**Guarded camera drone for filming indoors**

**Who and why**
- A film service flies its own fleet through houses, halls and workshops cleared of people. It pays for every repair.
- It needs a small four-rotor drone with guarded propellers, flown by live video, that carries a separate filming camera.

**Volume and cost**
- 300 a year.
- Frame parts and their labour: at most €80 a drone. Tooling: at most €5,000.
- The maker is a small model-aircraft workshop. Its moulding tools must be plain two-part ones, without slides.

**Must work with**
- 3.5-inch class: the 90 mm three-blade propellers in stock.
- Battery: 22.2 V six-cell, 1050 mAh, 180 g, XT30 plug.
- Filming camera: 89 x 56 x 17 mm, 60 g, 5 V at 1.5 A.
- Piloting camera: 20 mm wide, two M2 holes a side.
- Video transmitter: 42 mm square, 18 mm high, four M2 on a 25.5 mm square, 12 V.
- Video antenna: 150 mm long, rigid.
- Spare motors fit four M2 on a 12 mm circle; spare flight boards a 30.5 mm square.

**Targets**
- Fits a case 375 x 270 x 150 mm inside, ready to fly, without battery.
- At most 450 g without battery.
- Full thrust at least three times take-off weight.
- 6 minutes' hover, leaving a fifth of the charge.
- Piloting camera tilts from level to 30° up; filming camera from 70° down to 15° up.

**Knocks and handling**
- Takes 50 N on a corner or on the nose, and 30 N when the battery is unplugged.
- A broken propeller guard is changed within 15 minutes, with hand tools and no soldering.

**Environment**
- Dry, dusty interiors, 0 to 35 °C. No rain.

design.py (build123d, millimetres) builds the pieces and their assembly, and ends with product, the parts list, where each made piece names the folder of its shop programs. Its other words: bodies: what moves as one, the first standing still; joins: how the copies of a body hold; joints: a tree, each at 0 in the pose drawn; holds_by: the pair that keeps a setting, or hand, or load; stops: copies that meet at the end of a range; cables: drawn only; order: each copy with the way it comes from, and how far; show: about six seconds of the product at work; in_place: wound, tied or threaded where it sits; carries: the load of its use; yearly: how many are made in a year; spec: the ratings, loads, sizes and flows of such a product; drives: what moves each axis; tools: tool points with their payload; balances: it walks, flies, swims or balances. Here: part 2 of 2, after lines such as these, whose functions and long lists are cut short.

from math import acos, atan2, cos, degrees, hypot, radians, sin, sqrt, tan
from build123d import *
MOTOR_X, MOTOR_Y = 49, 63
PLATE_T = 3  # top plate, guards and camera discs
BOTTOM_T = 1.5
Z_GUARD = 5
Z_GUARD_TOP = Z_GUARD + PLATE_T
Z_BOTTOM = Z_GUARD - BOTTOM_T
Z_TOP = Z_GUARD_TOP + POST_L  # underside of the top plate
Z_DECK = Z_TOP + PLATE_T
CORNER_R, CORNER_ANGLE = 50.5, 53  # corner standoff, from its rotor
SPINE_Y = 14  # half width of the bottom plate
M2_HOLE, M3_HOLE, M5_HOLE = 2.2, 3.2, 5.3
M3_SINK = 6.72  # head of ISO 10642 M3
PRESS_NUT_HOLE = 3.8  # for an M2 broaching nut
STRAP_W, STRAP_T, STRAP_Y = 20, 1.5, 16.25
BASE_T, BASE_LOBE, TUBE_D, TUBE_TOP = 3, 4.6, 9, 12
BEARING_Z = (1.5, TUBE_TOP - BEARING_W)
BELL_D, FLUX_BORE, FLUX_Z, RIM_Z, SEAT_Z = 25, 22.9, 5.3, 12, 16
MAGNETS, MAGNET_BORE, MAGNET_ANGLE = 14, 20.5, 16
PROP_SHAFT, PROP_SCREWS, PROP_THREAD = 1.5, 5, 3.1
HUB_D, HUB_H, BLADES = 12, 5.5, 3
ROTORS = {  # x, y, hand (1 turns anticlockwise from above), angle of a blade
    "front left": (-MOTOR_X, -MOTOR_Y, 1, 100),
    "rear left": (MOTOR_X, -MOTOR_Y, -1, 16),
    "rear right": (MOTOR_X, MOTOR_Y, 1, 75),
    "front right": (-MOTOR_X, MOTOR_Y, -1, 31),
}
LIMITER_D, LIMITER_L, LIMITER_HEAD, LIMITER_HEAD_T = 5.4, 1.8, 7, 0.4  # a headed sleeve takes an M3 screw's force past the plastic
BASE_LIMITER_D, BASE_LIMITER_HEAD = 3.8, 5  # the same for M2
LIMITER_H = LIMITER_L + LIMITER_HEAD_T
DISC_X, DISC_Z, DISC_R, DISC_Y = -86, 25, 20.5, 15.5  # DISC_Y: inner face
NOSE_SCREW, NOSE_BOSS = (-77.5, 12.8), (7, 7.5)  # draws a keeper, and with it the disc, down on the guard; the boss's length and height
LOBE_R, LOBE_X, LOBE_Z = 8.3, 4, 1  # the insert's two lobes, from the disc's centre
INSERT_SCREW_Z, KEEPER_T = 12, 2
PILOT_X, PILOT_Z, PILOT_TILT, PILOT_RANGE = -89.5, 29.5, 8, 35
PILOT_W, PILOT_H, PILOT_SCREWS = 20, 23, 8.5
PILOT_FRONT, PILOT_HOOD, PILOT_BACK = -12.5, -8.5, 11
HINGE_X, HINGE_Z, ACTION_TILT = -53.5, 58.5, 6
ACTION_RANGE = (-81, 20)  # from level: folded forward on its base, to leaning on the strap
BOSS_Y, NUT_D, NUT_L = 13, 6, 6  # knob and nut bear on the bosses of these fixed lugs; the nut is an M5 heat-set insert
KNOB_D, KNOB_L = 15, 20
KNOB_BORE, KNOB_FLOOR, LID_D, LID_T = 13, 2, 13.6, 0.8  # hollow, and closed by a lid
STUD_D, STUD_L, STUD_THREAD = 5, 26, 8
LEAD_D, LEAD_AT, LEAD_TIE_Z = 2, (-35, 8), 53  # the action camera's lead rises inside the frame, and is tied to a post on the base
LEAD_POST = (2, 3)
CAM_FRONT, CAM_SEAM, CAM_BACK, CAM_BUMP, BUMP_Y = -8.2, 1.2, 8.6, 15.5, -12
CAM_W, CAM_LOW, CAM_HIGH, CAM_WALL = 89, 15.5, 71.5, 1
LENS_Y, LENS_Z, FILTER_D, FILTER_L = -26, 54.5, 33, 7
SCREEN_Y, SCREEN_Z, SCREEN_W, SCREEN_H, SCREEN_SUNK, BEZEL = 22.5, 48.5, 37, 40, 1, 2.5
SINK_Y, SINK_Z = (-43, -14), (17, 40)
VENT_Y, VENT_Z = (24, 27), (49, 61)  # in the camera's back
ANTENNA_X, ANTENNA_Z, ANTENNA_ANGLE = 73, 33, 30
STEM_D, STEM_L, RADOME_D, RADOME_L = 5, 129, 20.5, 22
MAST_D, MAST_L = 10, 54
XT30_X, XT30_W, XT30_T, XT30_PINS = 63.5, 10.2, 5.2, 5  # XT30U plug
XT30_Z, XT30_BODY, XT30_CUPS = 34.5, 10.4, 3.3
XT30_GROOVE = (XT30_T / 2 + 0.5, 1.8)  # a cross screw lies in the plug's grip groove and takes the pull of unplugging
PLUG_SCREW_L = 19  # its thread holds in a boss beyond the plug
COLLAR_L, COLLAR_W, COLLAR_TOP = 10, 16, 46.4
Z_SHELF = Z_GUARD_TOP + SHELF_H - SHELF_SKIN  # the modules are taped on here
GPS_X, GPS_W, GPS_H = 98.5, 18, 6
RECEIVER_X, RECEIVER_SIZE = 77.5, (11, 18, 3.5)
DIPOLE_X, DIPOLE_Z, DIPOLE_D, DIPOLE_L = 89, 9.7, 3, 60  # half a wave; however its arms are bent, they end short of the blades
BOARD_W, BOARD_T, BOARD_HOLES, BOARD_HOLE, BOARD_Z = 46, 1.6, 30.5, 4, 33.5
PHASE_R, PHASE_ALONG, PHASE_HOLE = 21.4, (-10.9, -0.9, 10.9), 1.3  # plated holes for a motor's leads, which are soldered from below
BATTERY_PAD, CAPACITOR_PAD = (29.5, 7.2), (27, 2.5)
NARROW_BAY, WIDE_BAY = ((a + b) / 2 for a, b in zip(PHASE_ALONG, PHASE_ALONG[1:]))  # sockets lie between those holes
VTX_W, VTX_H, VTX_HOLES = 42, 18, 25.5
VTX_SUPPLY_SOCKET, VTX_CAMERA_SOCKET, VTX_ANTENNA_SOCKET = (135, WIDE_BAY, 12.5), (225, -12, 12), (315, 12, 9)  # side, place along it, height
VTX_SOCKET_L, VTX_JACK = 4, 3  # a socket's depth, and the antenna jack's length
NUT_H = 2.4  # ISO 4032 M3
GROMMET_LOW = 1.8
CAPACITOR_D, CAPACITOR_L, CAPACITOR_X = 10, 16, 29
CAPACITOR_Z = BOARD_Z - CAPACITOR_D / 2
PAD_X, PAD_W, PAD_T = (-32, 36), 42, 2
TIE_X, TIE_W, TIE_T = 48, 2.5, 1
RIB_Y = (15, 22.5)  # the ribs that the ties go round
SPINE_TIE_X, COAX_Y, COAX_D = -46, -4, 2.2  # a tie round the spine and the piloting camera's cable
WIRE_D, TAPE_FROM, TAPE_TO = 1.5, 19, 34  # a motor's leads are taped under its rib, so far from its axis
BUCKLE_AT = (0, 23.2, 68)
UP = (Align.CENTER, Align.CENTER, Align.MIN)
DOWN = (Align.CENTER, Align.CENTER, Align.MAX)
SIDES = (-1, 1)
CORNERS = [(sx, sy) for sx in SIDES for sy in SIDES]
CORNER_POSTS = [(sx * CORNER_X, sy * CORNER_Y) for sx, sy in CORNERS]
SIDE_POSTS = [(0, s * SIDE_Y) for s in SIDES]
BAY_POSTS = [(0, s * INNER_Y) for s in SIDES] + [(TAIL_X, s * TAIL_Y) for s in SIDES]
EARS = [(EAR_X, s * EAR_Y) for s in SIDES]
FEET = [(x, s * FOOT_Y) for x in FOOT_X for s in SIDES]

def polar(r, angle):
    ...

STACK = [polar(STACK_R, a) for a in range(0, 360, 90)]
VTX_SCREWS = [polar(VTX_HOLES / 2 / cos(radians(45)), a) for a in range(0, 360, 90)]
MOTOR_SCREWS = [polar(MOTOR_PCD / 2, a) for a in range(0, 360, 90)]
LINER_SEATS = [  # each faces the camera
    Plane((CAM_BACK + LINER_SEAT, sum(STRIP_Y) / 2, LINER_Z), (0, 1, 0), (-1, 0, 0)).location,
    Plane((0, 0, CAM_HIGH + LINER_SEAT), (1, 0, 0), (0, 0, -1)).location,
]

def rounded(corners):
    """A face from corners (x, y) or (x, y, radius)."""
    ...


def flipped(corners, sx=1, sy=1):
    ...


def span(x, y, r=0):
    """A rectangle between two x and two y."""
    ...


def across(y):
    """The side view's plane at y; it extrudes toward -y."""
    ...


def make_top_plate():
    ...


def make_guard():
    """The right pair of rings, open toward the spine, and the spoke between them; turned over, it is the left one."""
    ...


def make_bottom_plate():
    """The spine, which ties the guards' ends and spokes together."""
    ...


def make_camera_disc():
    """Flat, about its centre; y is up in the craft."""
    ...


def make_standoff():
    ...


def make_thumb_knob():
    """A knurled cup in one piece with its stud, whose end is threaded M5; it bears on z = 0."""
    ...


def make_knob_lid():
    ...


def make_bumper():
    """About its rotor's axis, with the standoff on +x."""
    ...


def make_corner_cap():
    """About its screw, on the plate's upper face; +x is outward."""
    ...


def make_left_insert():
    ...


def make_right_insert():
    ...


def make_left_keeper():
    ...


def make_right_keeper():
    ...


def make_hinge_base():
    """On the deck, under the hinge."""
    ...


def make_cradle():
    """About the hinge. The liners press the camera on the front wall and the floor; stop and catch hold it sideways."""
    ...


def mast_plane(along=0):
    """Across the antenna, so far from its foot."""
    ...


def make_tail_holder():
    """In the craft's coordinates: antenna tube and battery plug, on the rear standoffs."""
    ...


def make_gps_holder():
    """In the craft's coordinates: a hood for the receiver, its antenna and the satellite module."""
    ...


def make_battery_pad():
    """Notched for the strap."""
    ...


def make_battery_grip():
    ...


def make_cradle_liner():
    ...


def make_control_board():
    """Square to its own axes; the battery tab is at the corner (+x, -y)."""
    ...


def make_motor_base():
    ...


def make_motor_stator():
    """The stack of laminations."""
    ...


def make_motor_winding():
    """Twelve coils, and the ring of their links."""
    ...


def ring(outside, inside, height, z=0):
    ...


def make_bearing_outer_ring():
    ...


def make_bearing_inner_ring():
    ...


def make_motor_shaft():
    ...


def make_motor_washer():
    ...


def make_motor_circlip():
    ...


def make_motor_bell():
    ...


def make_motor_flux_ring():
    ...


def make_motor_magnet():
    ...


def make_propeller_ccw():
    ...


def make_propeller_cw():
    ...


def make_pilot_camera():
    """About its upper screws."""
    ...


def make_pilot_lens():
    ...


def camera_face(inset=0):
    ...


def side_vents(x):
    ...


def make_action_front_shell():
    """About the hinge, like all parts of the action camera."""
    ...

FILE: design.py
def make_action_rear_shell():
    bump = [(-CAM_W / 2 + 0.8, 33, 1), (BUMP_Y, 33, 1), (BUMP_Y, 66, 1), (-CAM_W / 2 + 4, 66, 1), (-CAM_W / 2 + 0.8, 61.5, 1)]
    with BuildPart() as shell:
        with BuildSketch(Plane.YZ.offset(CAM_SEAM)):
            add(camera_face())
        extrude(amount=CAM_BACK - CAM_SEAM)
        chamfer(shell.edges().group_by(Axis.X)[0], 0.3)
        fillet(shell.edges().group_by(Axis.X)[-1], 0.75)
        with BuildSketch(Plane.YZ.offset(CAM_BACK)):  # over the sensor
            add(rounded(bump))
        extrude(amount=CAM_BUMP - CAM_BACK)
        fillet(shell.edges().group_by(Axis.X)[-1], 0.75)
        with BuildSketch(Plane.YZ.offset(CAM_SEAM)):
            add(camera_face(CAM_WALL))
        extrude(amount=CAM_BACK - CAM_SEAM - CAM_WALL, mode=Mode.SUBTRACT)
        with BuildSketch(Plane.YZ.offset(CAM_SEAM)):
            add(span((-CAM_W / 2 + 3, BUMP_Y - CAM_WALL), (34, 63), 1))
        extrude(amount=CAM_BUMP - CAM_SEAM - CAM_WALL, mode=Mode.SUBTRACT)
        with BuildSketch(Plane.YZ.offset(CAM_BACK)):  # supply socket and vent
            add(span((24, 31), (20, 24)))
            add(span(VENT_Y, VENT_Z))
        extrude(amount=-CAM_WALL, mode=Mode.SUBTRACT)
        extrude(side_vents(4), amount=CAM_WALL, mode=Mode.SUBTRACT)
    return shell.part


def make_action_screen():
    """Sunk behind the shell's window, with a bezel round its display."""
    with BuildPart() as screen:
        with BuildSketch(Plane.YZ.offset(CAM_FRONT + SCREEN_SUNK)):
            with Locations((SCREEN_Y, SCREEN_Z)):
                RectangleRounded(SCREEN_W + 2, SCREEN_H + 2, 1.5)
        extrude(amount=2)
        with BuildSketch(Plane.YZ.offset(CAM_FRONT + SCREEN_SUNK)):
            with Locations((SCREEN_Y, SCREEN_Z)):
                RectangleRounded(SCREEN_W - 2 * BEZEL, SCREEN_H - 2 * BEZEL, 1)
        extrude(amount=0.3, mode=Mode.SUBTRACT)
    return screen.part


def make_action_heat_sink():
    with BuildPart() as sink:
        with BuildSketch(Plane.YZ.offset(CAM_FRONT)):
            add(span(SINK_Y, SINK_Z))
        extrude(amount=4)
        with BuildSketch(Plane.YZ.offset(CAM_FRONT)):
            with Locations([(SINK_Y[0] + 1.8 + 4.2 * k, 0) for k in range(7)]):
                Polygon((0, SINK_Z[0]), (2.2, SINK_Z[0]), (2.2, 31), (5.4, SINK_Z[1]), (3.2, SINK_Z[1]), (0, 31), align=None)
            with Locations((-26, 24)):  # status lamp
                Rectangle(4, 4.5)
        extrude(amount=3, mode=Mode.SUBTRACT)
    return sink.part


def on_lens(x):
    return Plane((x, LENS_Y, LENS_Z), (0, 1, 0), (1, 0, 0))


def make_action_filter_ring():
    with BuildPart() as holder:
        with BuildSketch(on_lens(CAM_FRONT)):
            Circle(FILTER_D / 2)
            Circle(FILTER_D / 2 - 1.2, mode=Mode.SUBTRACT)
        extrude(amount=-FILTER_L)
        with BuildSketch(on_lens(CAM_FRONT - FILTER_L + 2)):  # groove behind the grip
            Circle(FILTER_D)
            Circle(FILTER_D / 2 - 0.4, mode=Mode.SUBTRACT)
        extrude(amount=0.6, mode=Mode.SUBTRACT)
    return holder.part


def make_action_filter():
    with BuildPart() as glass:
        with BuildSketch(on_lens(CAM_FRONT - FILTER_L + 0.4)):
            Circle(FILTER_D / 2 - 1.2)
        extrude(amount=1)
    return glass.part


def make_action_lens():
    with BuildPart() as lens:
        with BuildSketch(on_lens(CAM_FRONT - 4)):
            Circle(10)
        extrude(amount=10)
        fillet(lens.edges().group_by(Axis.X)[0], 2.5)
        with BuildSketch(on_lens(CAM_FRONT + 6)):
            Circle(7)
        extrude(amount=11)
        with BuildSketch(on_lens(CAM_BACK)):  # sensor block
            Rectangle(20, 16)
        extrude(amount=5)
    return lens.part


def make_action_main_board():
    with BuildPart() as board:
        with BuildSketch(Plane.YZ.offset(CAM_SEAM)):
            add(camera_face(CAM_WALL))
            with Locations((LENS_Y, LENS_Z)):
                Circle(8, mode=Mode.SUBTRACT)
        extrude(amount=1)
        with BuildSketch(Plane.YZ.offset(CAM_SEAM)):  # processor under the heat sink
            add(span((-37, -20), (20, 37)))
        extrude(amount=CAM_FRONT + 4 - CAM_SEAM)
        with BuildSketch(Plane.YZ.offset(CAM_SEAM + 1)):  # card slot, regulator
            add(span((20, 36), (48, 63)))
            add(span((-5, 15), (20, 34)))
        extrude(amount=2)
    return board.part


# ---------------------------------------------------------------- bought: radios, supply, small parts


def make_video_unit():
    with BuildPart() as unit:
        with BuildSketch():
            RectangleRounded(VTX_W, VTX_W, 4, rotation=45)
        extrude(amount=VTX_H)
        chamfer(unit.edges().group_by(Axis.Z)[-1], 0.8)
        with BuildSketch(Plane.XY.offset(VTX_H - 3)):  # seam of the lid
            Circle(VTX_W)
            RectangleRounded(VTX_W - 0.8, VTX_W - 0.8, 3.6, rotation=45, mode=Mode.SUBTRACT)
        extrude(amount=0.5, mode=Mode.SUBTRACT)
        with Locations(VTX_SCREWS):
            Cylinder(1, 4, align=UP, mode=Mode.SUBTRACT)
        for (side, along, z), width in ((VTX_SUPPLY_SOCKET, 8), (VTX_CAMERA_SOCKET, 9)):  # all three sockets face the open sides
            with Locations(Rotation(0, 0, side)), Locations((VTX_W / 2, along, z)):
                Box(2 * VTX_SOCKET_L, width, 3, mode=Mode.SUBTRACT)
        side, along, z = VTX_ANTENNA_SOCKET
        with Locations(Rotation(0, 0, side)), Locations(Location((VTX_W / 2, along, z), (0, 90, 0))):  # MMCX jack
            Cylinder(1.8, VTX_JACK, align=UP)
    return unit.part


def make_antenna_stem():
    with BuildPart() as stem:
        Cylinder(STEM_D / 2, STEM_L + 4, align=UP)
        with Locations((0, 0, STEM_L + 4)):  # the radiator
            Cylinder(RADOME_D / 2 - 3, 12, align=UP)
    return stem.part


def make_antenna_cap():
    with BuildPart() as cap:
        with BuildSketch(Plane.XZ):
            r, top = RADOME_D / 2, STEM_L + RADOME_L
            add(rounded([(STEM_D / 2, STEM_L - 4), (4, STEM_L - 4, 1), (4, STEM_L, 1), (r, STEM_L, 2.5), (r, top, 3), (0, top), (0, top - 1.2), (r - 1.2, top - 1.2, 1.8), (r - 1.2, STEM_L + 1.2, 1.3), (STEM_D / 2, STEM_L + 1.2)]))
        revolve(axis=Axis.Z)
    return cap.part


def make_battery_plug():
    with BuildPart() as plug:
        Box(XT30_T, XT30_W, XT30_BODY, align=UP)
        with Locations((0, 0, 4)):
            Box(XT30_T - 1.2, XT30_W - 1.2, XT30_BODY, align=UP, mode=Mode.SUBTRACT)
        with Locations([(0, s * XT30_PINS / 2) for s in SIDES]):
            Cylinder(1, XT30_BODY - 1, align=UP)
            Cylinder(1.4, XT30_CUPS, align=DOWN)  # solder cups
        with Locations([(s * XT30_GROOVE[0], 0, XT30_GROOVE[1]) for s in SIDES]):  # grip grooves
            Cylinder(1.15, XT30_W, rotation=(90, 0, 0), mode=Mode.SUBTRACT)
    return plug.part


def make_capacitor():
    """In the craft's coordinates, under the board's tab, with its legs bent up through it."""
    with BuildPart() as capacitor:
        with BuildSketch(Plane.YZ.offset(CAPACITOR_X)):
            with Locations((0, CAPACITOR_Z)):
                Circle(CAPACITOR_D / 2)
        extrude(amount=CAPACITOR_L)
        fillet(capacitor.edges().filter_by(GeomType.CIRCLE), 0.6)
        for s in SIDES:
            x, y = CAPACITOR_PAD[0], s * CAPACITOR_PAD[1]
            with BuildLine() as leg:
                FilletPolyline((x, y, BOARD_Z + BOARD_T + 1), (x, y, CAPACITOR_Z), (CAPACITOR_X + 1, y, CAPACITOR_Z), radius=1)
            with BuildSketch(Plane((x, y, BOARD_Z + BOARD_T + 1))):
                Circle(0.3)
            sweep(path=leg.line)
    return capacitor.part


def make_receiver():
    with BuildPart() as receiver:
        Box(*RECEIVER_SIZE, align=DOWN)
        fillet(receiver.edges().filter_by(Axis.Y), 1)
    return receiver.part


def make_receiver_antenna():
    with BuildPart() as dipole:
        Cylinder(DIPOLE_D / 2, DIPOLE_L, rotation=(90, 0, 0))
        fillet(dipole.edges().filter_by(GeomType.CIRCLE), 1)
        with Locations((-0.5, 0, 0)):
            Box(4, 6, DIPOLE_D)
    return dipole.part


def make_gps_module():
    with BuildPart() as module:
        Box(GPS_W, GPS_W, 4, align=DOWN)  # ceramic patch
        Box(GPS_W - 3, GPS_W - 3, GPS_H, align=DOWN)
    return module.part


def make_grommet():
    """z = 0 is the board's underside; drawn as the board's nut squeezes it, by about 15%."""
    top = Z_TOP - NUT_H - BOARD_Z
    with BuildPart() as grommet:
        with BuildSketch(Plane.XZ):
            neck = BOARD_HOLE / 2
            Polygon((1.5, -GROMMET_LOW), (2.9, -GROMMET_LOW), (3.2, 0), (neck, 0), (neck, BOARD_T), (3.2, BOARD_T), (3.2, BOARD_T + 1.5), (2.5, top), (1.5, top), align=None)
        revolve(axis=Axis.Z)
    return grommet.part


def strap_loop(grow):
    """The strap's inner outline across the craft, grown outward."""
    y, under = STRAP_Y - STRAP_T / 2, Z_TOP - 0.3
    inner = rounded([(y, under, 0.8), (y, 49.5, 6), (22.5, 57, 14), (21, 96.5, 22), (-24, 96.5, 22), (-29, 60, 16), (-y, 49.5, 6), (-y, under, 0.8)])
    return Face(inner.outer_wire().offset_2d(grow)) if grow else inner


def strap_end(inset):
    """The outline of the strap's free end, seen from the left."""
    with BuildSketch(across(18)) as end:
        with Locations((0, 90)):
            SlotOverall(72 - 2 * inset, STRAP_W - 2 * inset, rotation=90)
    return end.sketch


def make_strap():
    """In the craft's coordinates: a closed loop, and the free end laid back over its left side."""
    outer = 2 * STRAP_T + 0.5
    with BuildPart() as seam:  # stitched along the edge
        extrude(strap_end(1.5), amount=60)
        extrude(strap_end(2.3), amount=60, mode=Mode.SUBTRACT)
        extrude(Plane.YZ * strap_loop(outer - 0.4), amount=STRAP_W / 2, both=True, mode=Mode.SUBTRACT)
    with BuildPart() as strap:
        with BuildSketch(Plane.YZ):
            add(strap_loop(outer))
        extrude(amount=STRAP_W / 2, both=True)
        extrude(strap_end(0), amount=60, mode=Mode.INTERSECT)
        add(seam.part, mode=Mode.SUBTRACT)
        Box(STRAP_W, 36, 75, align=UP, mode=Mode.SUBTRACT)
        with BuildSketch(Plane.YZ):
            add(strap_loop(STRAP_T))
        extrude(amount=STRAP_W / 2, both=True)
        with BuildSketch(Plane.YZ):
            add(strap_loop(0))
        extrude(amount=STRAP_W / 2, both=True, mode=Mode.SUBTRACT)
        with Locations(BUCKLE_AT):
            Box(STRAP_W + 4, 3.5, 7)
    return strap.part


def make_rib_tie():
    """Drawn round a rib that runs along x and the leads under it; its head lies on top, toward -y."""
    width, height = RIB_Y[1] - RIB_Y[0], PLATE_T + 2
    with BuildPart() as tie:
        with BuildSketch(Plane.YZ):
            RectangleRounded(width + 2 * TIE_T, height + 2 * TIE_T, 2)
            with Locations((1.5 - width / 2, height / 2 + 1.8)):
                RectangleRounded(5, 3.6, 0.8)
            RectangleRounded(width, height, 0.1, mode=Mode.SUBTRACT)
        extrude(amount=TIE_W / 2, both=True)
    return tie.part


def make_spine_tie():
    """Drawn round the bottom plate and over the cable; z from the plate's underside."""
    top = BOTTOM_T + COAX_D + 0.2
    with BuildPart() as tie:
        with BuildSketch(Plane.YZ):
            loop = rounded([(-SPINE_Y, 0), (SPINE_Y, 0), (SPINE_Y, BOTTOM_T), (COAX_Y + 1, top), (COAX_Y - 1, top), (-SPINE_Y, BOTTOM_T)])
            offset(loop, TIE_T)
            with Locations((COAX_Y + 4, top + 1.8)):
                RectangleRounded(5, 3.6, 0.8)
            add(loop, mode=Mode.SUBTRACT)
        extrude(amount=TIE_W / 2, both=True)
    return tie.part


def make_lead_tie():
    """Drawn round the base's post and the action camera's lead, about the lead."""
    room = (-LEAD_D / 2 - LEAD_POST[0], LEAD_D / 2), (-LEAD_POST[1] / 2, LEAD_POST[1] / 2)
    with BuildPart() as tie:
        with BuildSketch():
            offset(span(*room), TIE_T)
            with Locations((0, -LEAD_POST[1] / 2 - 1.8)):
                RectangleRounded(4.5, 3.6, 0.8)
            add(span(*room), mode=Mode.SUBTRACT)
        extrude(amount=TIE_W / 2, both=True)
    return tie.part


def make_lead_tape():
    """Stuck under a rib that runs along x, over a motor's three leads; x from the motor's axis."""
    half, drop, thick = 1.5 * WIRE_D + 0.2, WIRE_D + 0.2, 0.3
    side = [(6, 0), (half + 0.5, 0), (half, -drop)]
    with BuildPart() as tape:
        with BuildSketch(Plane.YZ.offset(TAPE_FROM)):
            under = [(6, -thick), (half + 0.5 + thick, -thick), (half + thick, -drop - thick)]
            Polygon(*side, *flipped(side, -1)[::-1], *flipped(under, -1), *under[::-1], align=None)
        extrude(amount=TAPE_TO - TAPE_FROM)
    return tape.part


def m2_screw(length):
    """Button head socket screw; the head bears on z = 0."""
    with BuildPart() as screw:
        with BuildSketch(Plane.XZ):
            add(rounded([(0, -length), (0.75, -length), (1, 0.25 - length), (1, 0), (1.9, 0), (1.9, 1.3, 1.05), (0, 1.3)]))
        revolve(axis=Axis.Z)
        with BuildSketch(Plane.XY.offset(0.4)):
            RegularPolygon(0.65, 6, major_radius=False)
        extrude(amount=1, mode=Mode.SUBTRACT)
    return screw.part


def m3_screw(length):
    """ISO 7380; the head bears on z = 0."""
    with BuildPart() as screw:
        with BuildSketch(Plane.XZ):
            with BuildLine():
                Polyline((1.15, 1.65), (0, 1.65), (0, -length), (1.15, -length), (1.5, 0.35 - length), (1.5, 0), (2.85, 0), (2.85, 0.25))
                RadiusArc((2.85, 0.25), (1.15, 1.65), -3)
            make_face()
        revolve(axis=Axis.Z)
        with BuildSketch(Plane.XY.offset(0.55)):
            RegularPolygon(1, 6, major_radius=False)
        extrude(amount=2, mode=Mode.SUBTRACT)
    return screw.part


def m3_sunk_screw(length):
    """ISO 10642; the head's top is z = 0."""
    with BuildPart() as screw:
        with BuildSketch(Plane.XZ):
            Polygon((0, 0), (0, -length), (1.2, -length), (1.5, 0.3 - length), (1.5, 1.5 - M3_SINK / 2), (M3_SINK / 2, 0), align=None)
        revolve(axis=Axis.Z)
        with BuildSketch():
            RegularPolygon(1, 6, major_radius=False)
        extrude(amount=-1.2, mode=Mode.SUBTRACT)
    return screw.part


def hex_nut(thread, flats, height):
    with BuildPart() as nut:
        with BuildSketch():
            RegularPolygon(flats / 2, 6, major_radius=False)
            Circle(thread / 2, mode=Mode.SUBTRACT)
        extrude(amount=height)
    return nut.part


def tapping_screw(length):
    """Pan head, 2.2 mm; the head bears on z = 0."""
    with BuildPart() as screw:
        with BuildSketch(Plane.XZ):
            Polygon((0, -length), (0.2, -length), (1.1, 1.76 - length), (1.1, 0), (2.1, 0), (2.1, 1.05), (1.4, 1.83), (0, 1.83), align=None)
        revolve(axis=Axis.Z)
    return screw.part


def headed_sleeve(outside, head, bore):
    """Its end bears on z = 0."""
    with BuildPart() as sleeve:
        Cylinder(outside / 2, LIMITER_L, align=UP)
        with Locations((0, 0, LIMITER_L)):
            Cylinder(head / 2, LIMITER_HEAD_T, align=UP)
        Hole(bore / 2)
    return sleeve.part


def make_press_nut():
    """Broaching nut KF2-M2; its knurl of 4.2 is drawn at the size of its hole."""
    with BuildPart() as nut:
        Cylinder(2.8, 1.5, align=UP)
        Cylinder(PRESS_NUT_HOLE / 2 + 0.02, 1.5, align=DOWN)
        Hole(1)
    return nut.part


def make_board_nut():
    """Knurled, M3."""
    with BuildPart() as nut:
        with BuildSketch():
            Circle(3.2)
            with PolarLocations(3.3, 14):
                Circle(0.45, mode=Mode.SUBTRACT)
            Circle(1.5, mode=Mode.SUBTRACT)
        extrude(amount=4)
    return nut.part


# ---------------------------------------------------------------- places

OVER = Rotation(180, 0, 0)
PILOT = Location((PILOT_X, 0, PILOT_Z), (0, PILOT_TILT, 0))
ACTION = Location((HINGE_X, 0, HINGE_Z), (0, ACTION_TILT, 0))
STATORS = [Pos(x, y, Z_TOP) * OVER for x, y, _, _ in ROTORS.values()]
BELLS = [Pos(x, y, Z_TOP) * Rot(Z=turn) * OVER for x, y, _, turn in ROTORS.values()]
PROPS = [Pos(x, y, Z_TOP - SEAT_Z) * Rot(Z=turn) for x, y, _, turn in ROTORS.values()]
OUTWARD = [degrees(atan2(sy * sin(radians(CORNER_ANGLE)), sx * cos(radians(CORNER_ANGLE)))) for sx, sy in CORNERS]
PILOT_HOLES = [(s, z) for s in SIDES for z in (0, -PILOT_SCREWS)]
WASHER_T = 0.3  # ISO 7089 M2


def facing(s):
    """Turns +z toward the side s of the craft."""
    return Rotation(-90 * s, 0, 0)


if __name__ == "__main__":
    guard, disc, standoff, bumper, cap, liner = make_guard(), make_camera_disc(), make_standoff(), make_bumper(), make_corner_cap(), make_cradle_liner()
    base, stator, winding, shaft, bell = make_motor_base(), make_motor_stator(), make_motor_winding(), make_motor_shaft(), make_motor_bell()
    outer_ring, inner_ring, motor_washer, circlip = make_bearing_outer_ring(), make_bearing_inner_ring(), make_motor_washer(), make_motor_circlip()
    flux_ring, magnet, prop_ccw, prop_cw = make_motor_flux_ring(), make_motor_magnet(), make_propeller_ccw(), make_propeller_cw()
    m2x5, m2x6, m2x8, m2x12 = (m2_screw(length) for length in (5, 6, 8, 12))
    m3x8, m3x10, sunk_m3x8, sunk_m3x18, board_nut = m3_screw(8), m3_screw(10), m3_sunk_screw(8), m3_sunk_screw(18), make_board_nut()
    limiter, base_limiter = headed_sleeve(LIMITER_D, LIMITER_HEAD, M3_HOLE), headed_sleeve(BASE_LIMITER_D, BASE_LIMITER_HEAD, M2_HOLE)
    nose_screw, tape = tapping_screw(9.5), make_lead_tape()
    m3_nut, press_nut, washer, grommet, rib_tie = hex_nut(3, 5.5, NUT_H), make_press_nut(), ring(5, M2_HOLE, WASHER_T), make_grommet(), make_rib_tie()
    assembly = Compound(children=[
        Pos(0, 0, Z_TOP) * make_top_plate(),  # Top plate-1
        Pos(0, 0, Z_GUARD_TOP) * OVER * guard,  # Guard-1
        Pos(0, 0, Z_GUARD) * guard,  # Guard-2
        Pos(0, 0, Z_BOTTOM) * make_bottom_plate(),  # Bottom plate-1
        *[Pos(DISC_X, y, DISC_Z) * facing(-1) * disc for y in (-DISC_Y, DISC_Y + PLATE_T)],  # Camera disc
        *[Pos(x, y, Z_GUARD_TOP) * standoff for x, y in CORNER_POSTS + SIDE_POSTS + BAY_POSTS],  # Standoff
        *[Pos(sx * MOTOR_X, sy * MOTOR_Y) * Rot(Z=turn) * bumper for (sx, sy), turn in zip(CORNERS, OUTWARD)],  # Bumper
        *[Pos(x, y, Z_DECK) * Rot(Z=turn) * cap for (x, y), turn in zip(CORNER_POSTS, OUTWARD)],  # Corner cap
        *[Pos(x, y, Z_DECK) * limiter for x, y in CORNER_POSTS],  # Limiter
        *[Pos(x, y, Z_GUARD) * OVER * limiter for x, y in CORNER_POSTS],  # Limiter
        *[Pos(x, y, Z_DECK + LIMITER_H) * m3x10 for x, y in CORNER_POSTS],  # Cap screw
        *[Pos(x, y, Z_GUARD - LIMITER_H) * OVER * m3x10 for x, y in CORNER_POSTS],  # Bumper screw
        *[Pos(x, y, Z_DECK) * sunk_m3x8 for x, y in SIDE_POSTS + BAY_POSTS],  # Deck screw
        *[Pos(x, y, Z_GUARD) * OVER * m3x8 for x, y in SIDE_POSTS],  # Guard screw
        *[Pos(x, y, Z_BOTTOM) * OVER * m3x10 for x, y in BAY_POSTS],  # Bottom screw
        *[Pos(x, y, Z_BOTTOM) * OVER * m2x6 for x, y in EARS],  # Ear screw
        *[Pos(x, y, Z_TOP) * OVER * press_nut for x, y in FEET],  # Press nut
        *[Pos(x, y, Z_GUARD_TOP) * press_nut for x, y in EARS],  # Press nut
        *[place * base for place in STATORS],  # Motor base
        *[place * stator for place in STATORS],  # Motor stator
        *[place * winding for place in STATORS],  # Motor winding
        *[place * Pos(0, 0, z) * outer_ring for place in STATORS for z in BEARING_Z],  # Motor bearing outer ring
        *[place * Pos(0, 0, z) * inner_ring for place in BELLS for z in BEARING_Z],  # Motor bearing inner ring
        *[place * shaft for place in BELLS],  # Motor shaft
        *[place * motor_washer for place in BELLS],  # Motor washer
        *[place * circlip for place in BELLS],  # Motor circlip
        *[place * bell for place in BELLS],  # Motor bell
        *[place * flux_ring for place in BELLS],  # Motor flux ring
        *[place * Rot(Z=360 * k / MAGNETS) * magnet for place in BELLS for k in range(MAGNETS)],  # Motor magnet
        *[Pos(x + u, y + v, Z_DECK) * m2x6 for x, y, _, _ in ROTORS.values() for u, v in MOTOR_SCREWS],  # Motor screw
        *[place * prop_ccw for place in PROPS[0::2]],  # Propeller CCW
        *[place * prop_cw for place in PROPS[1::2]],  # Propeller CW
        *[place * Pos(s * PROP_SCREWS / 2, 0, -HUB_H) * OVER * m2x8 for place in PROPS for s in SIDES],  # Propeller screw
        Pos(DISC_X, -DISC_Y, DISC_Z) * facing(-1) * make_left_keeper(),  # Left keeper-1
        Pos(DISC_X, DISC_Y, DISC_Z) * facing(-1) * make_right_keeper(),  # Right keeper-1
        *[Pos(NOSE_SCREW[0], s * NOSE_SCREW[1], Z_GUARD) * OVER * nose_screw for s in SIDES],  # Nose screw
        Pos(DISC_X, -DISC_Y, DISC_Z) * facing(-1) * make_left_insert(),  # Left insert-1
        Pos(DISC_X, DISC_Y, DISC_Z) * facing(-1) * make_right_insert(),  # Right insert-1
        *[Pos(DISC_X, s * (DISC_Y - KEEPER_T), DISC_Z + LOBE_Z + v * INSERT_SCREW_Z) * facing(-s) * m2x6 for s in SIDES for v in SIDES],  # Insert screw
        PILOT * make_pilot_camera(),  # Pilot camera-1
        PILOT * make_pilot_lens(),  # Pilot lens-1
        *[PILOT * Pos(0, s * (DISC_Y + PLATE_T), z) * facing(s) * washer for s, z in PILOT_HOLES],  # Camera washer
        *[PILOT * Pos(0, s * (DISC_Y + PLATE_T + WASHER_T), z) * facing(s) * m2x12 for s, z in PILOT_HOLES],  # Camera screw
        Pos(HINGE_X, 0, Z_DECK) * make_hinge_base(),  # Hinge base-1
        *[Pos(x, y, Z_DECK) * base_limiter for x, y in FEET],  # Base limiter
        *[Pos(x, y, Z_DECK + LIMITER_H) * m2x8 for x, y in FEET],  # Base screw
        Pos(HINGE_X, -BOSS_Y, HINGE_Z) * facing(-1) * make_thumb_knob(),  # Thumb knob-1
        Pos(HINGE_X, LID_T - BOSS_Y - KNOB_L, HINGE_Z) * facing(-1) * make_knob_lid(),  # Knob lid-1
        Pos(HINGE_X, BOSS_Y, HINGE_Z) * facing(1) * ring(NUT_D, STUD_D, NUT_L, -NUT_L),  # Hinge nut-1
        ACTION * make_cradle(),  # Cradle-1
        *[ACTION * seat * liner for seat in LINER_SEATS],  # Cradle liner
        ACTION * make_action_front_shell(),  # Action camera front-1
        ACTION * make_action_rear_shell(),  # Action camera back-1
        ACTION * make_action_screen(),  # Action camera screen-1
        ACTION * make_action_heat_sink(),  # Action camera heat sink-1
        ACTION * make_action_filter_ring(),  # Action camera filter ring-1
        ACTION * make_action_filter(),  # Action camera filter-1
        ACTION * make_action_lens(),  # Action camera lens-1
        ACTION * make_action_main_board(),  # Action camera electronics-1
        Pos(0, 0, BOARD_Z) * Rot(Z=45) * make_control_board(),  # Control board-1
        *[Pos(x, y, BOARD_Z) * grommet for x, y in STACK],  # Grommet
        *[Pos(x, y, Z_DECK) * sunk_m3x18 for x, y in STACK],  # Stack screw
        *[Pos(x, y, Z_TOP - NUT_H) * m3_nut for x, y in STACK],  # Stack nut
        *[Pos(x, y, BOARD_Z - GROMMET_LOW) * OVER * board_nut for x, y in STACK],  # Board nut
        Location() * make_capacitor(),  # Capacitor-1
        Pos(0, 0, Z_GUARD) * make_video_unit(),  # Video unit-1
        *[Pos(x, y, Z_BOTTOM) * OVER * m2x5 for x, y in VTX_SCREWS],  # Video unit screw
        Pos(RECEIVER_X, 0, Z_SHELF) * make_receiver(),  # Receiver-1
        Location() * make_tail_holder(),  # Tail holder-1
        Pos(XT30_X, 0, XT30_Z) * make_battery_plug(),  # Battery plug-1
        Pos(XT30_X - XT30_GROOVE[0], -COLLAR_W / 2, XT30_Z + XT30_GROOVE[1]) * facing(-1) * tapping_screw(PLUG_SCREW_L),  # Plug screw-1
        mast_plane().location * make_antenna_stem(),  # Antenna stem-1
        mast_plane().location * make_antenna_cap(),  # Antenna cap-1
        Location() * make_gps_holder(),  # GPS holder-1
        Pos(GPS_X, 0, Z_SHELF) * make_gps_module(),  # GPS module-1
        Pos(DIPOLE_X, 0, DIPOLE_Z) * make_receiver_antenna(),  # Receiver antenna-1
        Pos(0, 0, Z_DECK) * make_battery_pad(),  # Battery pad-1
        Pos(0, 0, Z_DECK + PAD_T) * make_battery_grip(),  # Battery grip-1
        Location() * make_strap(),  # Battery strap-1
        *[Pos(TIE_X, s * sum(RIB_Y) / 2, Z_DECK - PLATE_T / 2 - 1) * rib_tie for s in SIDES],  # Rib tie
        Pos(SPINE_TIE_X, 0, Z_BOTTOM) * make_spine_tie(),  # Spine tie-1
        Pos(*LEAD_AT, LEAD_TIE_Z) * make_lead_tie(),  # Lead tie-1
        *[Pos(x, y, Z_TOP) * Rot(Z=degrees(atan2(-y, -x))) * tape for x, y, _, _ in ROTORS.values()],  # Lead tape
    ])

# ---------------------------------------------------------------- product

CARBON, PINK, BLACK, STEEL = "#232325 plastic", "#f23a6c plastic", "#1c1c1e plastic", "stainless steel"
MOTOR = "brushless outrunner motor 2006, 1750 KV, 22.2 V 14 A, shaft 1.5, N42SH magnets"
PILOT_CAMERA = "FPV camera 20 mm, 4K, with ND filter"
ACTION_CAMERA = "stripped action camera 5 V 1.5 A, with ND filter"
ANTENNA = "video antenna 5.8 GHz, 150 mm"
STRAP = "hook-and-loop battery strap 20 x 250 with buckle"
LAMINATE = "phenolic laminate"
SOFT = "TPE"  # polyurethane grade, Shore 95A; moulded, not printed
NYLON = "PA12"


def copies(name, count, first=1):
    return [f"{name}-{k}" for k in range(first, first + count)]


def made(name, material, finish, **more):
    return {name: {"folder": name.lower().replace(" ", "_"), "material": material, "finish": finish, **more}}


def unit(name, material, finish, grams, **more):
    return {"bought": name, "material": material, "finish": finish, "grams": grams, **more}


def m2_thread(start, end, male=False):
    return {"male": male, "d": 2, "pitch": 0.4, "from": list(start), "to": list(end)}


def m3_thread(start, end, male=False):
    return {"male": male, "d": 3, "pitch": 0.5, "from": [0, 0, start], "to": [0, 0, end]}


def m2_button(length, finish, more=""):
    return unit(f"button head socket screw M2x{length}{more}", "steel", finish, round(0.08 + 0.02 * length, 2), threads=[m2_thread((0, 0, 0), (0, 0, -length), True)])


def stator_copies(k):
    return [f"Motor {part}-{k}" for part in ("base", "stator", "winding")] + copies("Motor bearing outer ring", 2, 2 * k - 1)


def bell_copies(k):
    parts = [f"Motor {part}-{k}" for part in ("bell", "shaft", "flux ring", "washer", "circlip")]
    return parts + copies("Motor bearing inner ring", 2, 2 * k - 1) + copies("Motor magnet", MAGNETS, MAGNETS * (k - 1) + 1)


PROPELLERS = ["Propeller CCW-1", "Propeller CW-1", "Propeller CCW-2", "Propeller CW-2"]
ACTION_COPIES = [f"Action camera {part}-1" for part in ("front", "back", "screen", "heat sink", "filter ring", "filter", "lens", "electronics")]
NUMBERED = list(enumerate(ROTORS.items(), 1))

def cable(d, colour, *points):
    """points: (place, direction), or (place, direction, body) off the frame."""
    return {"d": d, "finish": f"{colour} rubber", "through": [[p[2] if len(p) > 2 else "frame", list(p[0]), list(p[1])] for p in points]}


def on_edge(angle, r, along, z):
    """A point r from the middle toward one side of the board or the video unit, and so far along that side."""
    (x, y), (u, v) = polar(r, angle), polar(along, angle + 90)
    return x + u, y + v, z


def heading(angle, rise=0):
    return *polar(1, angle), rise


def motor_lead(x, y, k):
    """Out between two feet of the base, under its tape on the diagonal rib, and in a slack bow down into its hole."""
    side, rib = degrees(atan2(y / MOTOR_Y, x / MOTOR_X)), degrees(atan2(y, x))
    from_motor = lambda angle, r, z: tuple(Vector(on_edge(angle, -r, (WIRE_D + 0.05) * k, z)) + (x, y))
    under = Z_TOP - WIRE_D / 2 - 0.1
    return cable(
        WIRE_D, "black",
        (from_motor(side, 6.8, Z_TOP - 3.4), heading(side + 180, 0.1)),
        (from_motor(rib, TAPE_FROM, under), heading(rib + 180)),
        (from_motor(rib, TAPE_TO, under), heading(rib + 180)),
        (on_edge(side, PHASE_R + 6, PHASE_ALONG[k + 1], under), heading(side + 180)),
        (on_edge(side, PHASE_R, PHASE_ALONG[k + 1], BOARD_Z + BOARD_T), (0, 0, -1)),
    )


def battery_lead(s, colour):
    """Soldered on the underside of the board's tab."""
    return cable(2.6, colour, ((XT30_X, s * XT30_PINS / 2, XT30_Z - XT30_CUPS), (0, 0, -1)), ((60.1, s * 4, 23), (-1, s * 0.4, -1)), ((52, s * 6.8, 19.6), (-1, s * 0.15, 0)), ((41.5, s * BATTERY_PAD[1], 20), (-1, 0, 0.1)), ((33, s * BATTERY_PAD[1], 24.4), (-1, 0, 1)), ((BATTERY_PAD[0], s * BATTERY_PAD[1], BOARD_Z), (0, 0, 1)))


SOCKET_R, SOCKET_Z = BOARD_W / 2, BOARD_Z - 1.5
TIED_Y, TIED_Z = sum(RIB_Y) / 2, Z_TOP - 1
RECEIVER_FRONT, RECEIVER_Z = RECEIVER_X - RECEIVER_SIZE[0] / 2, Z_SHELF - RECEIVER_SIZE[2] / 2


def receiver_wire(off, colour):
    return cable(
        0.8, colour,
        (on_edge(315, SOCKET_R, NARROW_BAY + off, SOCKET_Z), heading(315)),
        ((24, off - 24, 35), (1, 0.1, 0.4)),
        ((TIE_X, off - TIED_Y, TIED_Z), (1, 0, 0)),
        ((56.5 - off / 2, off - 14, 31), (0, 0.4, -1)),
        ((60 - off / 2, off - 8.5, 17), (0.6, 0.6, -1)),
        ((RECEIVER_FRONT, off - 5, RECEIVER_Z), (1, 0, 0)),
    )


def video_bend(angle):
    """A point on the half circle from the board's socket down to the video unit's; the lead is too short to reach the blades."""
    side, along, z = VTX_SUPPLY_SOCKET
    r, (c, s) = (SOCKET_Z - Z_GUARD - z) / 2, polar(1, angle)
    return on_edge(side, SOCKET_R + r * s, along, SOCKET_Z - r + r * c), (*polar(c, side), -s)


def into_video_unit(socket, out):
    side, along, z = socket
    return on_edge(side, VTX_W / 2 + out, along, Z_GUARD + z), heading(side + 180)


product = {
    "name": "Pusher cinewhoop, 3.5 inch",
    "yearly": 300,
    "pieces": {
        **made("Top plate", LAMINATE, CARBON),
        **made("Guard", LAMINATE, CARBON),
        **made("Bottom plate", LAMINATE, CARBON),
        **made("Camera disc", LAMINATE, CARBON),
        **made("Standoff", "aluminium 6061-T6", "black anodised"),
        **made("Thumb knob", "aluminium 6061-T6", "aluminium", threads=[{"male": True, "d": STUD_D, "pitch": 0.8, "from": [0, 0, STUD_THREAD - STUD_L], "to": [0, 0, -STUD_L]}]),
        **made("Knob lid", "aluminium 6061-T6", "aluminium"),
        **made("Bumper", SOFT, PINK),
        **made("Corner cap", SOFT, PINK),
        **made("Left insert", SOFT, PINK),
        **made("Right insert", SOFT, PINK),
        **made("Left keeper", NYLON, BLACK),
        **made("Right keeper", NYLON, BLACK),
        **made("Hinge base", NYLON, PINK),
        **made("Cradle", NYLON, PINK),
        **made("Tail holder", NYLON, PINK),
        **made("GPS holder", NYLON, PINK),
        **made("Battery pad", "foam", "black rubber"),
        **made("Battery grip", "foam", "black rubber"),
        **made("Cradle liner", "foam", "black rubber"),
        **made("Control board", "FR4", BLACK),
        "Motor base": unit(MOTOR, "aluminium 7075", "black anodised", 1.6, threads=[m2_thread((x, y, 0), (x, y, BASE_T)) for x, y in MOTOR_SCREWS]),
        "Motor stator": unit(MOTOR, "electrical steel", "#2c3a34 paint", 5.1),
        "Motor winding": unit(MOTOR, "copper", "copper", 3.1),
        "Motor bearing outer ring": unit(MOTOR, "bearing steel", "steel", 0.3),
        "Motor bearing inner ring": unit(MOTOR, "bearing steel", "steel", 0.15),
        "Motor shaft": unit(MOTOR, "stainless steel 420", "steel", 0.8),
        "Motor washer": unit(MOTOR, "brass", "brass", 0.02),
        "Motor circlip": unit(MOTOR, "spring steel", "blackened steel", 0.08),
        "Motor bell": unit(MOTOR, "aluminium 7075", "#ec4f24 paint", 2.1, threads=[m2_thread((s * PROP_SCREWS / 2, 0, SEAT_Z), (s * PROP_SCREWS / 2, 0, SEAT_Z - PROP_THREAD)) for s in SIDES]),
        "Motor flux ring": unit(MOTOR, "steel", "#29292b paint", 4),
        "Motor magnet": unit(MOTOR, "neodymium", "nickel", 0.16),
        **{f"Propeller {hand}": unit(f"propeller 90 mm, three blades, T-mount, {hand}, balanced", "PC", "#55535a plastic", 1.9) for hand in ("CCW", "CW")},
        "Pilot camera": unit(PILOT_CAMERA, "aluminium", "#3c3c3e paint", 8.5, threads=[m2_thread((0, s * PILOT_W / 2, z), (0, s * (PILOT_W / 2 - 4), z)) for s, z in PILOT_HOLES]),
        "Pilot lens": unit(PILOT_CAMERA, "glass", "#62655f plastic", 1.5),
        "Action camera front": unit(ACTION_CAMERA, "PC", "#413f3f plastic", 6),
        "Action camera back": unit(ACTION_CAMERA, "PC", "#413f3f plastic", 10),
        "Action camera screen": unit(ACTION_CAMERA, "glass", "#7d807b plastic", 6),
        "Action camera heat sink": unit(ACTION_CAMERA, "aluminium", "#6f6b6a paint", 4.5),
        "Action camera filter ring": unit(ACTION_CAMERA, "aluminium", "black anodised", 2),
        "Action camera filter": unit(ACTION_CAMERA, "glass", "#2f282b plastic", 2),
        "Action camera lens": unit(ACTION_CAMERA, "glass", BLACK, 13),
        "Action camera electronics": unit(ACTION_CAMERA, "FR4", BLACK, 16.5),
        "Video unit": unit("digital video transmitter 5.8 GHz, 7.4 to 26.4 V, 8 W", "aluminium", "#25272b paint", 27, threads=[m2_thread((x, y, 0), (x, y, 4)) for x, y in VTX_SCREWS]),
        "Antenna stem": unit(ANTENNA, "coaxial cable", BLACK, 3.5),
        "Antenna cap": unit(ANTENNA, "PC", "#f01820 plastic", 2.5),
        "Receiver": unit("radio receiver ELRS 2.4 GHz, 5 V 0.1 A", "FR4", BLACK, 1),
        "Receiver antenna": unit("T antenna 2.4 GHz", "coaxial cable", BLACK, 1),
        "GPS module": unit("satellite receiver 18 x 18, 5 V 0.05 A", "ceramic", "#c9b48f plastic", 5),
        "Battery plug": unit("XT30U-M plug, 20 A, 40 A for seconds", "PA6", "#f2b01e plastic", 1),
        "Capacitor": unit("electrolytic capacitor 470 uF 35 V, low ESR, 10 x 16", "aluminium", BLACK, 2),
        "Grommet": unit("silicone board grommet M3", "silicone", "#e3d334 rubber", 0.15),
        "Battery strap": unit(STRAP, "fabric", "#2a2927 rubber", 5, flexible=True),
        **{name: unit("cable tie 2.5 x 100, nylon, 80 N", "pa66", BLACK, 0.1, flexible=True) for name in ("Rib tie", "Spine tie", "Lead tie")},
        "Lead tape": unit("cloth harness tape 15 mm", "fabric", "black rubber", 0.05, flexible=True),
        "Limiter": unit("headed compression limiter M3 x 1.8", "aluminium", "black anodised", 0.11),
        "Base limiter": unit("headed compression limiter M2 x 1.8", "aluminium", "black anodised", 0.05),
        "Motor screw": m2_button(6, STEEL),
        "Propeller screw": m2_button(8, "blackened steel", " with nylon patch"),
        "Insert screw": m2_button(6, "blackened steel"),
        "Camera screw": m2_button(12, STEEL),
        "Video unit screw": m2_button(5, "blackened steel"),
        "Base screw": m2_button(8, "blackened steel", " with nylon patch"),
        "Ear screw": m2_button(6, "blackened steel"),
        "Camera washer": {"bought": "ISO7089 M2", "finish": STEEL},
        **{name: {"bought": "ISO7380 M3x10", "finish": "blackened steel"} for name in ("Cap screw", "Bumper screw", "Bottom screw")},
        "Guard screw": {"bought": "ISO7380 M3x8", "finish": "blackened steel"},
        "Deck screw": {"bought": "ISO10642 M3x8", "finish": "blackened steel"},
        "Stack screw": unit("countersunk nylon screw M3x18", "PA66", BLACK, 0.17, threads=[m3_thread(-2, -18, True)]),  # they carry only the board, and insulate it
        "Stack nut": unit("hexagon nylon nut M3", "PA66", BLACK, 0.05, threads=[m3_thread(0, NUT_H)]),
        "Board nut": unit("knurled nylon nut M3, self-locking", "PA66", "#ecebe4 plastic", 0.1, threads=[m3_thread(0, 4)]),
        "Hinge nut": {"bought": "INSERT M5x6", "finish": "brass"},
        "Nose screw": {"bought": "TAPPING 2.2x9.5", "finish": "blackened steel"},
        "Plug screw": {"bought": "TAPPING 2.2x19", "finish": "blackened steel"},
        "Press nut": unit("knurled broaching nut KF2-M2", "steel", "blackened steel", 0.35, threads=[m2_thread((0, 0, -1.5), (0, 0, 1.5))]),
    },
    "bodies": {
        "frame": ["Top plate-1"],
        **{f"{name} rotor": bell_copies(k) + [PROPELLERS[k - 1]] + copies("Propeller screw", 2, 2 * k - 1) for k, (name, _) in NUMBERED},
        "pilot camera": ["Pilot camera-1", "Pilot lens-1"] + copies("Camera screw", 4) + copies("Camera washer", 4),
        "action camera": ["Cradle-1"] + copies("Cradle liner", 2) + ACTION_COPIES,
    },
    "joins": [
        *[[nut, "Top plate-1", "press"] for nut in copies("Press nut", 4)],  # their knurls cut into the laminate, and the screws draw them in
        ["Press nut-5", "Guard-1", "press"],
        ["Press nut-6", "Guard-2", "press"],
        ["Action camera back-1", "Cradle-1", "snap"],
        *[[liner, "Cradle-1", "glue"] for liner in copies("Cradle liner", 2)],
        ["Antenna stem-1", "Tail holder-1", "glue"],
        ["GPS module-1", "GPS holder-1", "glue"],  # double-sided tape
        ["Receiver-1", "GPS holder-1", "glue"],  # likewise
        ["Receiver antenna-1", "GPS holder-1", "snap"],  # the antenna's soft sleeve gives, not the holder
        ["Knob lid-1", "Thumb knob-1", "glue"],
        ["Hinge nut-1", "Hinge base-1", "press"],  # set in hot
        *[[tape, "Top plate-1", "glue"] for tape in copies("Lead tape", 4)],
        ["Capacitor-1", "Control board-1", "solder"],
        ["Capacitor-1", "Control board-1", "glue"],  # a bead of silicone along the can
        ["Battery pad-1", "Top plate-1", "glue"],  # self-adhesive, as are grip and liner
        ["Battery grip-1", "Battery pad-1", "glue"],
        ["Battery strap-1", "Top plate-1", "tie"],  # threaded through two slots and closed on its own hooks
        ["Rib tie-1", "Top plate-1", "tie"],
        ["Rib tie-2", "Top plate-1", "tie"],
        ["Spine tie-1", "Bottom plate-1", "tie"],
        ["Lead tie-1", "Hinge base-1", "tie"],
    ],
    "joints": [
        *[{"name": name, "type": "hinge", "on": "frame", "moves": f"{name} rotor", "at": [x, y, Z_TOP - TUBE_TOP / 2], "axis": [0, 0, hand]} for name, (x, y, hand, _) in ROTORS.items()],
        {"name": "pilot tilt", "type": "hinge", "on": "frame", "moves": "pilot camera", "at": [PILOT_X, 0, PILOT_Z], "axis": [0, 1, 0], "range": [-PILOT_TILT, PILOT_RANGE - PILOT_TILT], "holds_by": ["Pilot camera-1", "Left insert-1"]},
        {"name": "action tilt", "type": "hinge", "on": "frame", "moves": "action camera", "at": [HINGE_X, 0, HINGE_Z], "axis": [0, 1, 0], "range": [a - ACTION_TILT for a in ACTION_RANGE], "holds_by": ["Cradle-1", "Hinge base-1"]},
    ],
    "stops": [{"joint": "pilot tilt", "at": at, "between": ["Camera screw-2", "Left insert-1"]} for at in (-PILOT_TILT, PILOT_RANGE - PILOT_TILT)],
    # 5.5 mN m an ampere and 0.41 ohm: 7.3 A steady. Full throttle on 22.2 V is 10.3 A, about 31,000 rpm and 5 N each, over three times the take-off weight in all
    "drives": [{"joint": name, "by": [f"Motor stator-{k}", f"Motor bell-{k}"], "rated": 0.04, "peak": 0.056, "speed": 31000 * 6, "brake": False} for k, (name, _) in NUMBERED],
    "tools": [{"on": "Battery grip-1", "at": [15, 0, 67], "payload_kg": 0.18}],  # the six-cell pack under the strap, set back to balance the cameras
    "carries": [{"on": ["Battery grip-1"], "newtons": 6.2}],  # that pack at full thrust
    "balances": True,
    # Rails
    #   22.2 V (25.2 V full), 7 A in hover, 40 A for seconds: six-cell pack, XT30 plug, two 16 AWG leads, board tab with 470 uF and a surge diode; feeds the four bridges and three converters
    #     No fuse lies in this rail, since it would drop the craft. The processor reads voltage and current, holds the pack to 40 A for seconds and 20 A for longer, and calls for a landing at 3.5 V a cell
    #   12 V, 0.7 A: a converter of its own and a 1 A fuse; feeds the video unit
    #   5 V, 1.5 A: a converter of its own and a 2 A fuse; feeds the action camera
    #   5 V, 0.2 A: the third converter or USB, each through a diode; feeds receiver, satellite module and the processor's regulator only
    #   3.3 V, 0.05 A: regulator on the board; feeds processor, gyro and barometer
    #   3.3 V, 0.1 A: a second regulator, ahead of the third converter's diode; feeds the four bridge controllers, which are dead without the pack
    # Loads and inputs
    #   each motor: its own bridge of six 60 V 35 A transistors over a 7 milliohm shunt, which cuts each pulse at 14 A; three soldered 22 AWG leads
    #     position from back-EMF, by three comparators against a star point; no encoder, no brake
    #   video unit: six-pole JST SH lead, as digital video units have it (12 V, ground, serial port, signal ground, one pole free); coaxial cables to the piloting camera and to the antenna
    #   receiver, satellite module: a four-pole JST SH lead each, with one pin-out (5 V, serial port); action camera: 5 V on a two-pole DF52 plug of 2.5 A
    #   stop: no button; the transmitter's switch and the failsafe disarm the bridges through the receiver, and pulling the plug isolates all
    #   the rings fend off walls, not fingers: the blades are open from the side and from below
    "cables": [  # but for the receiver's, each signal lead of several wires is one cable, and plugs are left off
        battery_lead(1, "red"),
        battery_lead(-1, "black"),
        *[motor_lead(x, y, k) for x, y, _, _ in ROTORS.values() for k in (-1, 0, 1)],
        cable(2.2, "grey", *map(video_bend, range(0, 181, 45)), into_video_unit(VTX_SUPPLY_SOCKET, -VTX_SOCKET_L)),
        cable(COAX_D, "black", ((PILOT * Pos(PILOT_BACK, 0, -4)).position, (1, 0, -0.14), "pilot camera"), ((-64, 8, 16), (1, 0, -1)), ((SPINE_TIE_X, COAX_Y, Z_GUARD + COAX_D / 2 + 0.1), (1, 0, 0)), ((-33, -11, 12), (1, -0.3, 0.9)), into_video_unit(VTX_CAMERA_SOCKET, 1), into_video_unit(VTX_CAMERA_SOCKET, -VTX_SOCKET_L)),
        cable(1.2, "black", ((ANTENNA_X, 0, ANTENNA_Z), tuple(-mast_plane().z_dir)), (mast_plane(-12).origin, tuple(-mast_plane().z_dir)), ((52, 1, 15), (-1, 0, -1)), ((42, -3, 10), (-1, -1, 0)), ((32, -12, 13), (-1, 0, 0.2)), into_video_unit(VTX_ANTENNA_SOCKET, VTX_JACK)),
        *[receiver_wire(k - 1.5, colour) for k, colour in enumerate(("red", "black", "yellow", "white"))],
        cable(1.1, "black", ((RECEIVER_X, 0, Z_SHELF - RECEIVER_SIZE[2]), (1, 0, -0.6)), ((DIPOLE_X - 2.5, 0, DIPOLE_Z), (1, 0, 0))),
        cable(1.8, "black", (on_edge(45, SOCKET_R, NARROW_BAY, SOCKET_Z), heading(45)), ((33, 18.5, 36), (1, 0.1, 0.6)), ((TIE_X, TIED_Y, TIED_Z), (1, 0, 0)), ((57, 14, 30), (0, -0.5, -1)), ((66, 5.5, 12), (1, 0, -0.3)), ((DIPOLE_X, 5.5, DIPOLE_Z - 2.6), (1, 0, 0)), ((GPS_X, 5.5, Z_SHELF - GPS_H), (1, 0, 0.6))),
        cable(  # the loop above the tie lets the camera fold right forward, and is too short to hang down to a blade
            LEAD_D, "black",
            (on_edge(135, SOCKET_R, NARROW_BAY, BOARD_Z - LEAD_D / 2), heading(135)),
            (on_edge(135, SOCKET_R + 7.4, NARROW_BAY + 7.4, BOARD_Z), heading(225, 0.15)),
            ((-29.7, 13.3, 34.5), heading(225)),
            ((*LEAD_AT, Z_TOP), (0, 0, 1)),
            ((*LEAD_AT, LEAD_TIE_Z + 2), (0, 0, 1)),
            ((-27, 13, 67), (0.9, 0.7, 1)),
            ((-20, 28, 76), (-0.6, 1, 0.65)),
            ((-28, 31.5, 80), (-1, 0, 0.3)),
            ((ACTION * Pos(CAM_BACK, 27.5, 22)).position, (-1, 0, 0.1), "action camera"),
        ),
    ],
    # Steel screws get thread locker in their metal threads; those of the propellers and the hinge base have a nylon patch instead, which keeps locker off the plastic. Nylon screws, screws into nylon and the thumbscrew go in dry
    # Motor and battery leads are soldered on the board's underside, while the belly is off; the video unit's three leads are plugged in from the open sides once it is on
    "order": [
        {"put": ["Top plate-1"]},
        {"put": copies("Press nut", 4), "from": [0, 0, -1], "travel": 10},
        *[{"put": stator_copies(k) + bell_copies(k), "from": [0, 0, -1], "travel": 30} for k, _ in NUMBERED],
        {"put": copies("Motor screw", 16), "from": [0, 0, 1], "travel": 12},
        {"put": copies("Stack screw", 4), "from": [0, 0, 1], "travel": 25},
        {"put": copies("Stack nut", 4), "from": [0, 0, -1], "travel": 20},
        {"put": ["Battery pad-1"], "from": [0, 0, 1], "travel": 10},
        {"put": ["Battery grip-1"], "from": [0, 0, 1], "travel": 10},
        {"put": ["Battery strap-1"], "in_place": "threaded"},
        {"group": "board", "steps": [{"put": ["Control board-1"]}, {"put": copies("Grommet", 4), "from": [0, 0, -1], "travel": 12}, {"put": ["Capacitor-1"], "from": [0, 0, -1], "travel": 15}]},
        {"put": ["@board"], "from": [0, 0, -1], "travel": 30},
        {"put": copies("Board nut", 4), "from": [0, 0, -1], "travel": 10},
        {"put": copies("Lead tape", 4), "from": [0, 0, -1], "travel": 10},
        {"put": copies("Standoff", 10), "from": [0, 0, -1], "travel": 10},
        {"put": copies("Deck screw", 6), "from": [0, 0, 1], "travel": 15},
        {"put": copies("Corner cap", 4), "from": [0, 0, 1], "travel": 15},
        {"put": copies("Limiter", 4), "from": [0, 0, 1], "travel": 15},
        {"put": copies("Cap screw", 4), "from": [0, 0, 1], "travel": 15},
        {"group": "tail", "steps": [
            {"put": ["Tail holder-1"]},
            {"put": ["Battery plug-1"], "from": [0, 0, 1], "travel": 20},
            {"put": ["Plug screw-1"], "from": [0, -1, 0], "travel": 30},
            {"put": ["Antenna stem-1", "Antenna cap-1"], "from": list(mast_plane().z_dir), "travel": MAST_L + 10},
        ]},
        {"put": ["@tail"], "from": [0, 0, -1], "travel": 45},
        {"group": "shelf", "steps": [{"put": ["GPS holder-1"]}, {"put": ["GPS module-1", "Receiver-1"], "from": [0, 0, -1], "travel": 15}, {"put": ["Receiver antenna-1"], "from": [0, 0, -1], "travel": 15}]},
        {"put": ["@shelf"], "from": [0, 0, -1], "travel": 15},
        *[{"group": f"{side.lower()} cheek", "steps": [
            {"put": [f"Camera disc-{k}"]},
            {"put": [f"{side} insert-1"], "from": [0, -s, 0], "travel": 10},
            {"put": [f"{side} keeper-1"], "from": [0, -s, 0], "travel": 10},
            {"put": copies("Insert screw", 2, 2 * k - 1), "from": [0, -s, 0], "travel": 10},
        ]} for k, s, side in ((1, -1, "Left"), (2, 1, "Right"))],
        {"group": "nose", "steps": [
            {"put": ["Pilot camera-1", "Pilot lens-1"]},
            {"put": ["@left cheek"], "from": [0, -1, 0], "travel": 15},
            {"put": ["@right cheek"], "from": [0, 1, 0], "travel": 15},
            *[{"put": copies(name, 2, first), "from": [0, s, 0], "travel": 20} for name in ("Camera washer", "Camera screw") for first, s in ((1, -1), (3, 1))],
        ]},
        {"put": ["@nose"], "from": [-1, 0, 0], "travel": 30},
        {"group": "left guard", "steps": [{"put": ["Guard-1"]}, {"put": ["Press nut-5"], "from": [0, 0, 1], "travel": 10}]},
        {"group": "right guard", "steps": [{"put": ["Guard-2"]}, {"put": ["Press nut-6"], "from": [0, 0, 1], "travel": 10}]},
        {"put": ["@left guard"], "from": [0, 0, -1], "travel": 15},
        {"put": ["@right guard"], "from": [0, 0, -1], "travel": 15},
        {"put": copies("Guard screw", 2) + copies("Nose screw", 2), "from": [0, 0, -1], "travel": 15},
        {"group": "belly", "steps": [{"put": ["Bottom plate-1"]}, {"put": ["Video unit-1"], "from": [0, 0, 1], "travel": 10}, {"put": copies("Video unit screw", 4), "from": [0, 0, -1], "travel": 10}]},
        {"put": ["@belly"], "from": [0, 0, -1], "travel": 30},
        {"put": copies("Bottom screw", 4) + copies("Ear screw", 2), "from": [0, 0, -1], "travel": 15},
        {"put": copies("Bumper", 4), "from": [0, 0, -1], "travel": 15},
        {"put": copies("Limiter", 4, 5), "from": [0, 0, -1], "travel": 15},
        {"put": copies("Bumper screw", 4), "from": [0, 0, -1], "travel": 15},
        {"put": copies("Rib tie", 2) + ["Spine tie-1"], "in_place": "tied"},
        {"group": "hinge base", "steps": [{"put": ["Hinge base-1"]}, {"put": ["Hinge nut-1"], "from": [0, 1, 0], "travel": 15}]},
        {"put": ["@hinge base"], "from": [0, 0, 1], "travel": 15},
        {"put": copies("Base limiter", 4), "from": [0, 0, 1], "travel": 15},
        {"put": copies("Base screw", 4), "from": [0, 0, 1], "travel": 30},
        {"put": ["Lead tie-1"], "in_place": "tied"},
        {"group": "action camera", "steps": [
            {"put": ["Cradle-1"]},
            {"put": ["Cradle liner-1"], "path": [[-4, 0, 0], [0, 50, 0]]},
            {"put": ["Cradle liner-2"], "path": [[0, 0, -4], [0, 50, 0]]},
            {"put": ACTION_COPIES, "from": [0, -1, 0], "travel": 75},
        ]},
        {"put": ["@action camera"], "from": [0, 0, 1], "travel": 30},
        {"group": "thumbscrew", "steps": [{"put": ["Thumb knob-1"]}, {"put": ["Knob lid-1"], "from": [0, -1, 0], "travel": 10}]},
        {"put": ["@thumbscrew"], "from": [0, -1, 0], "travel": 35},
        {"put": PROPELLERS, "from": [0, 0, -1], "travel": 30},
        {"put": copies("Propeller screw", 8), "from": [0, 0, -1], "travel": 15},
    ],
    "show": [
        {"move": {"pilot tilt": 22, "action tilt": 9}, "seconds": 1.2},
        {"move": {name: 360 for name in ROTORS}, "seconds": 1},
        {"move": {name: 2880 for name in ROTORS}, "seconds": 3, "steady": True},
        {"move": {"pilot tilt": 0, "action tilt": 0, **{name: 3240 for name in ROTORS}}, "seconds": 1.2},
    ],
    "spec": {
        "grams": 345,
        "volts": 22.2,
        "loads": [
            *[{"on": f"Motor base-{k}", "newtons": 6, "way": [0, 0, 1], "at": [x, y, Z_TOP]} for k, (_, (x, y, _, _)) in NUMBERED],  # peak thrust
            {"on": "Bumper-1", "newtons": 50, "way": [*polar(1, CORNER_ANGLE), 0]},
            {"on": "Camera disc-1", "newtons": 50, "way": [1, 0, 0]},
            {"on": "Battery plug-1", "newtons": 30, "way": [0, 0, 1]},  # unplugging the pack
        ],
        "mates": [["Motor base-1", "PCD 12"], ["Control board-1", "holes 30.5"], ["Video unit-1", "holes 25.5"]],
    },
}
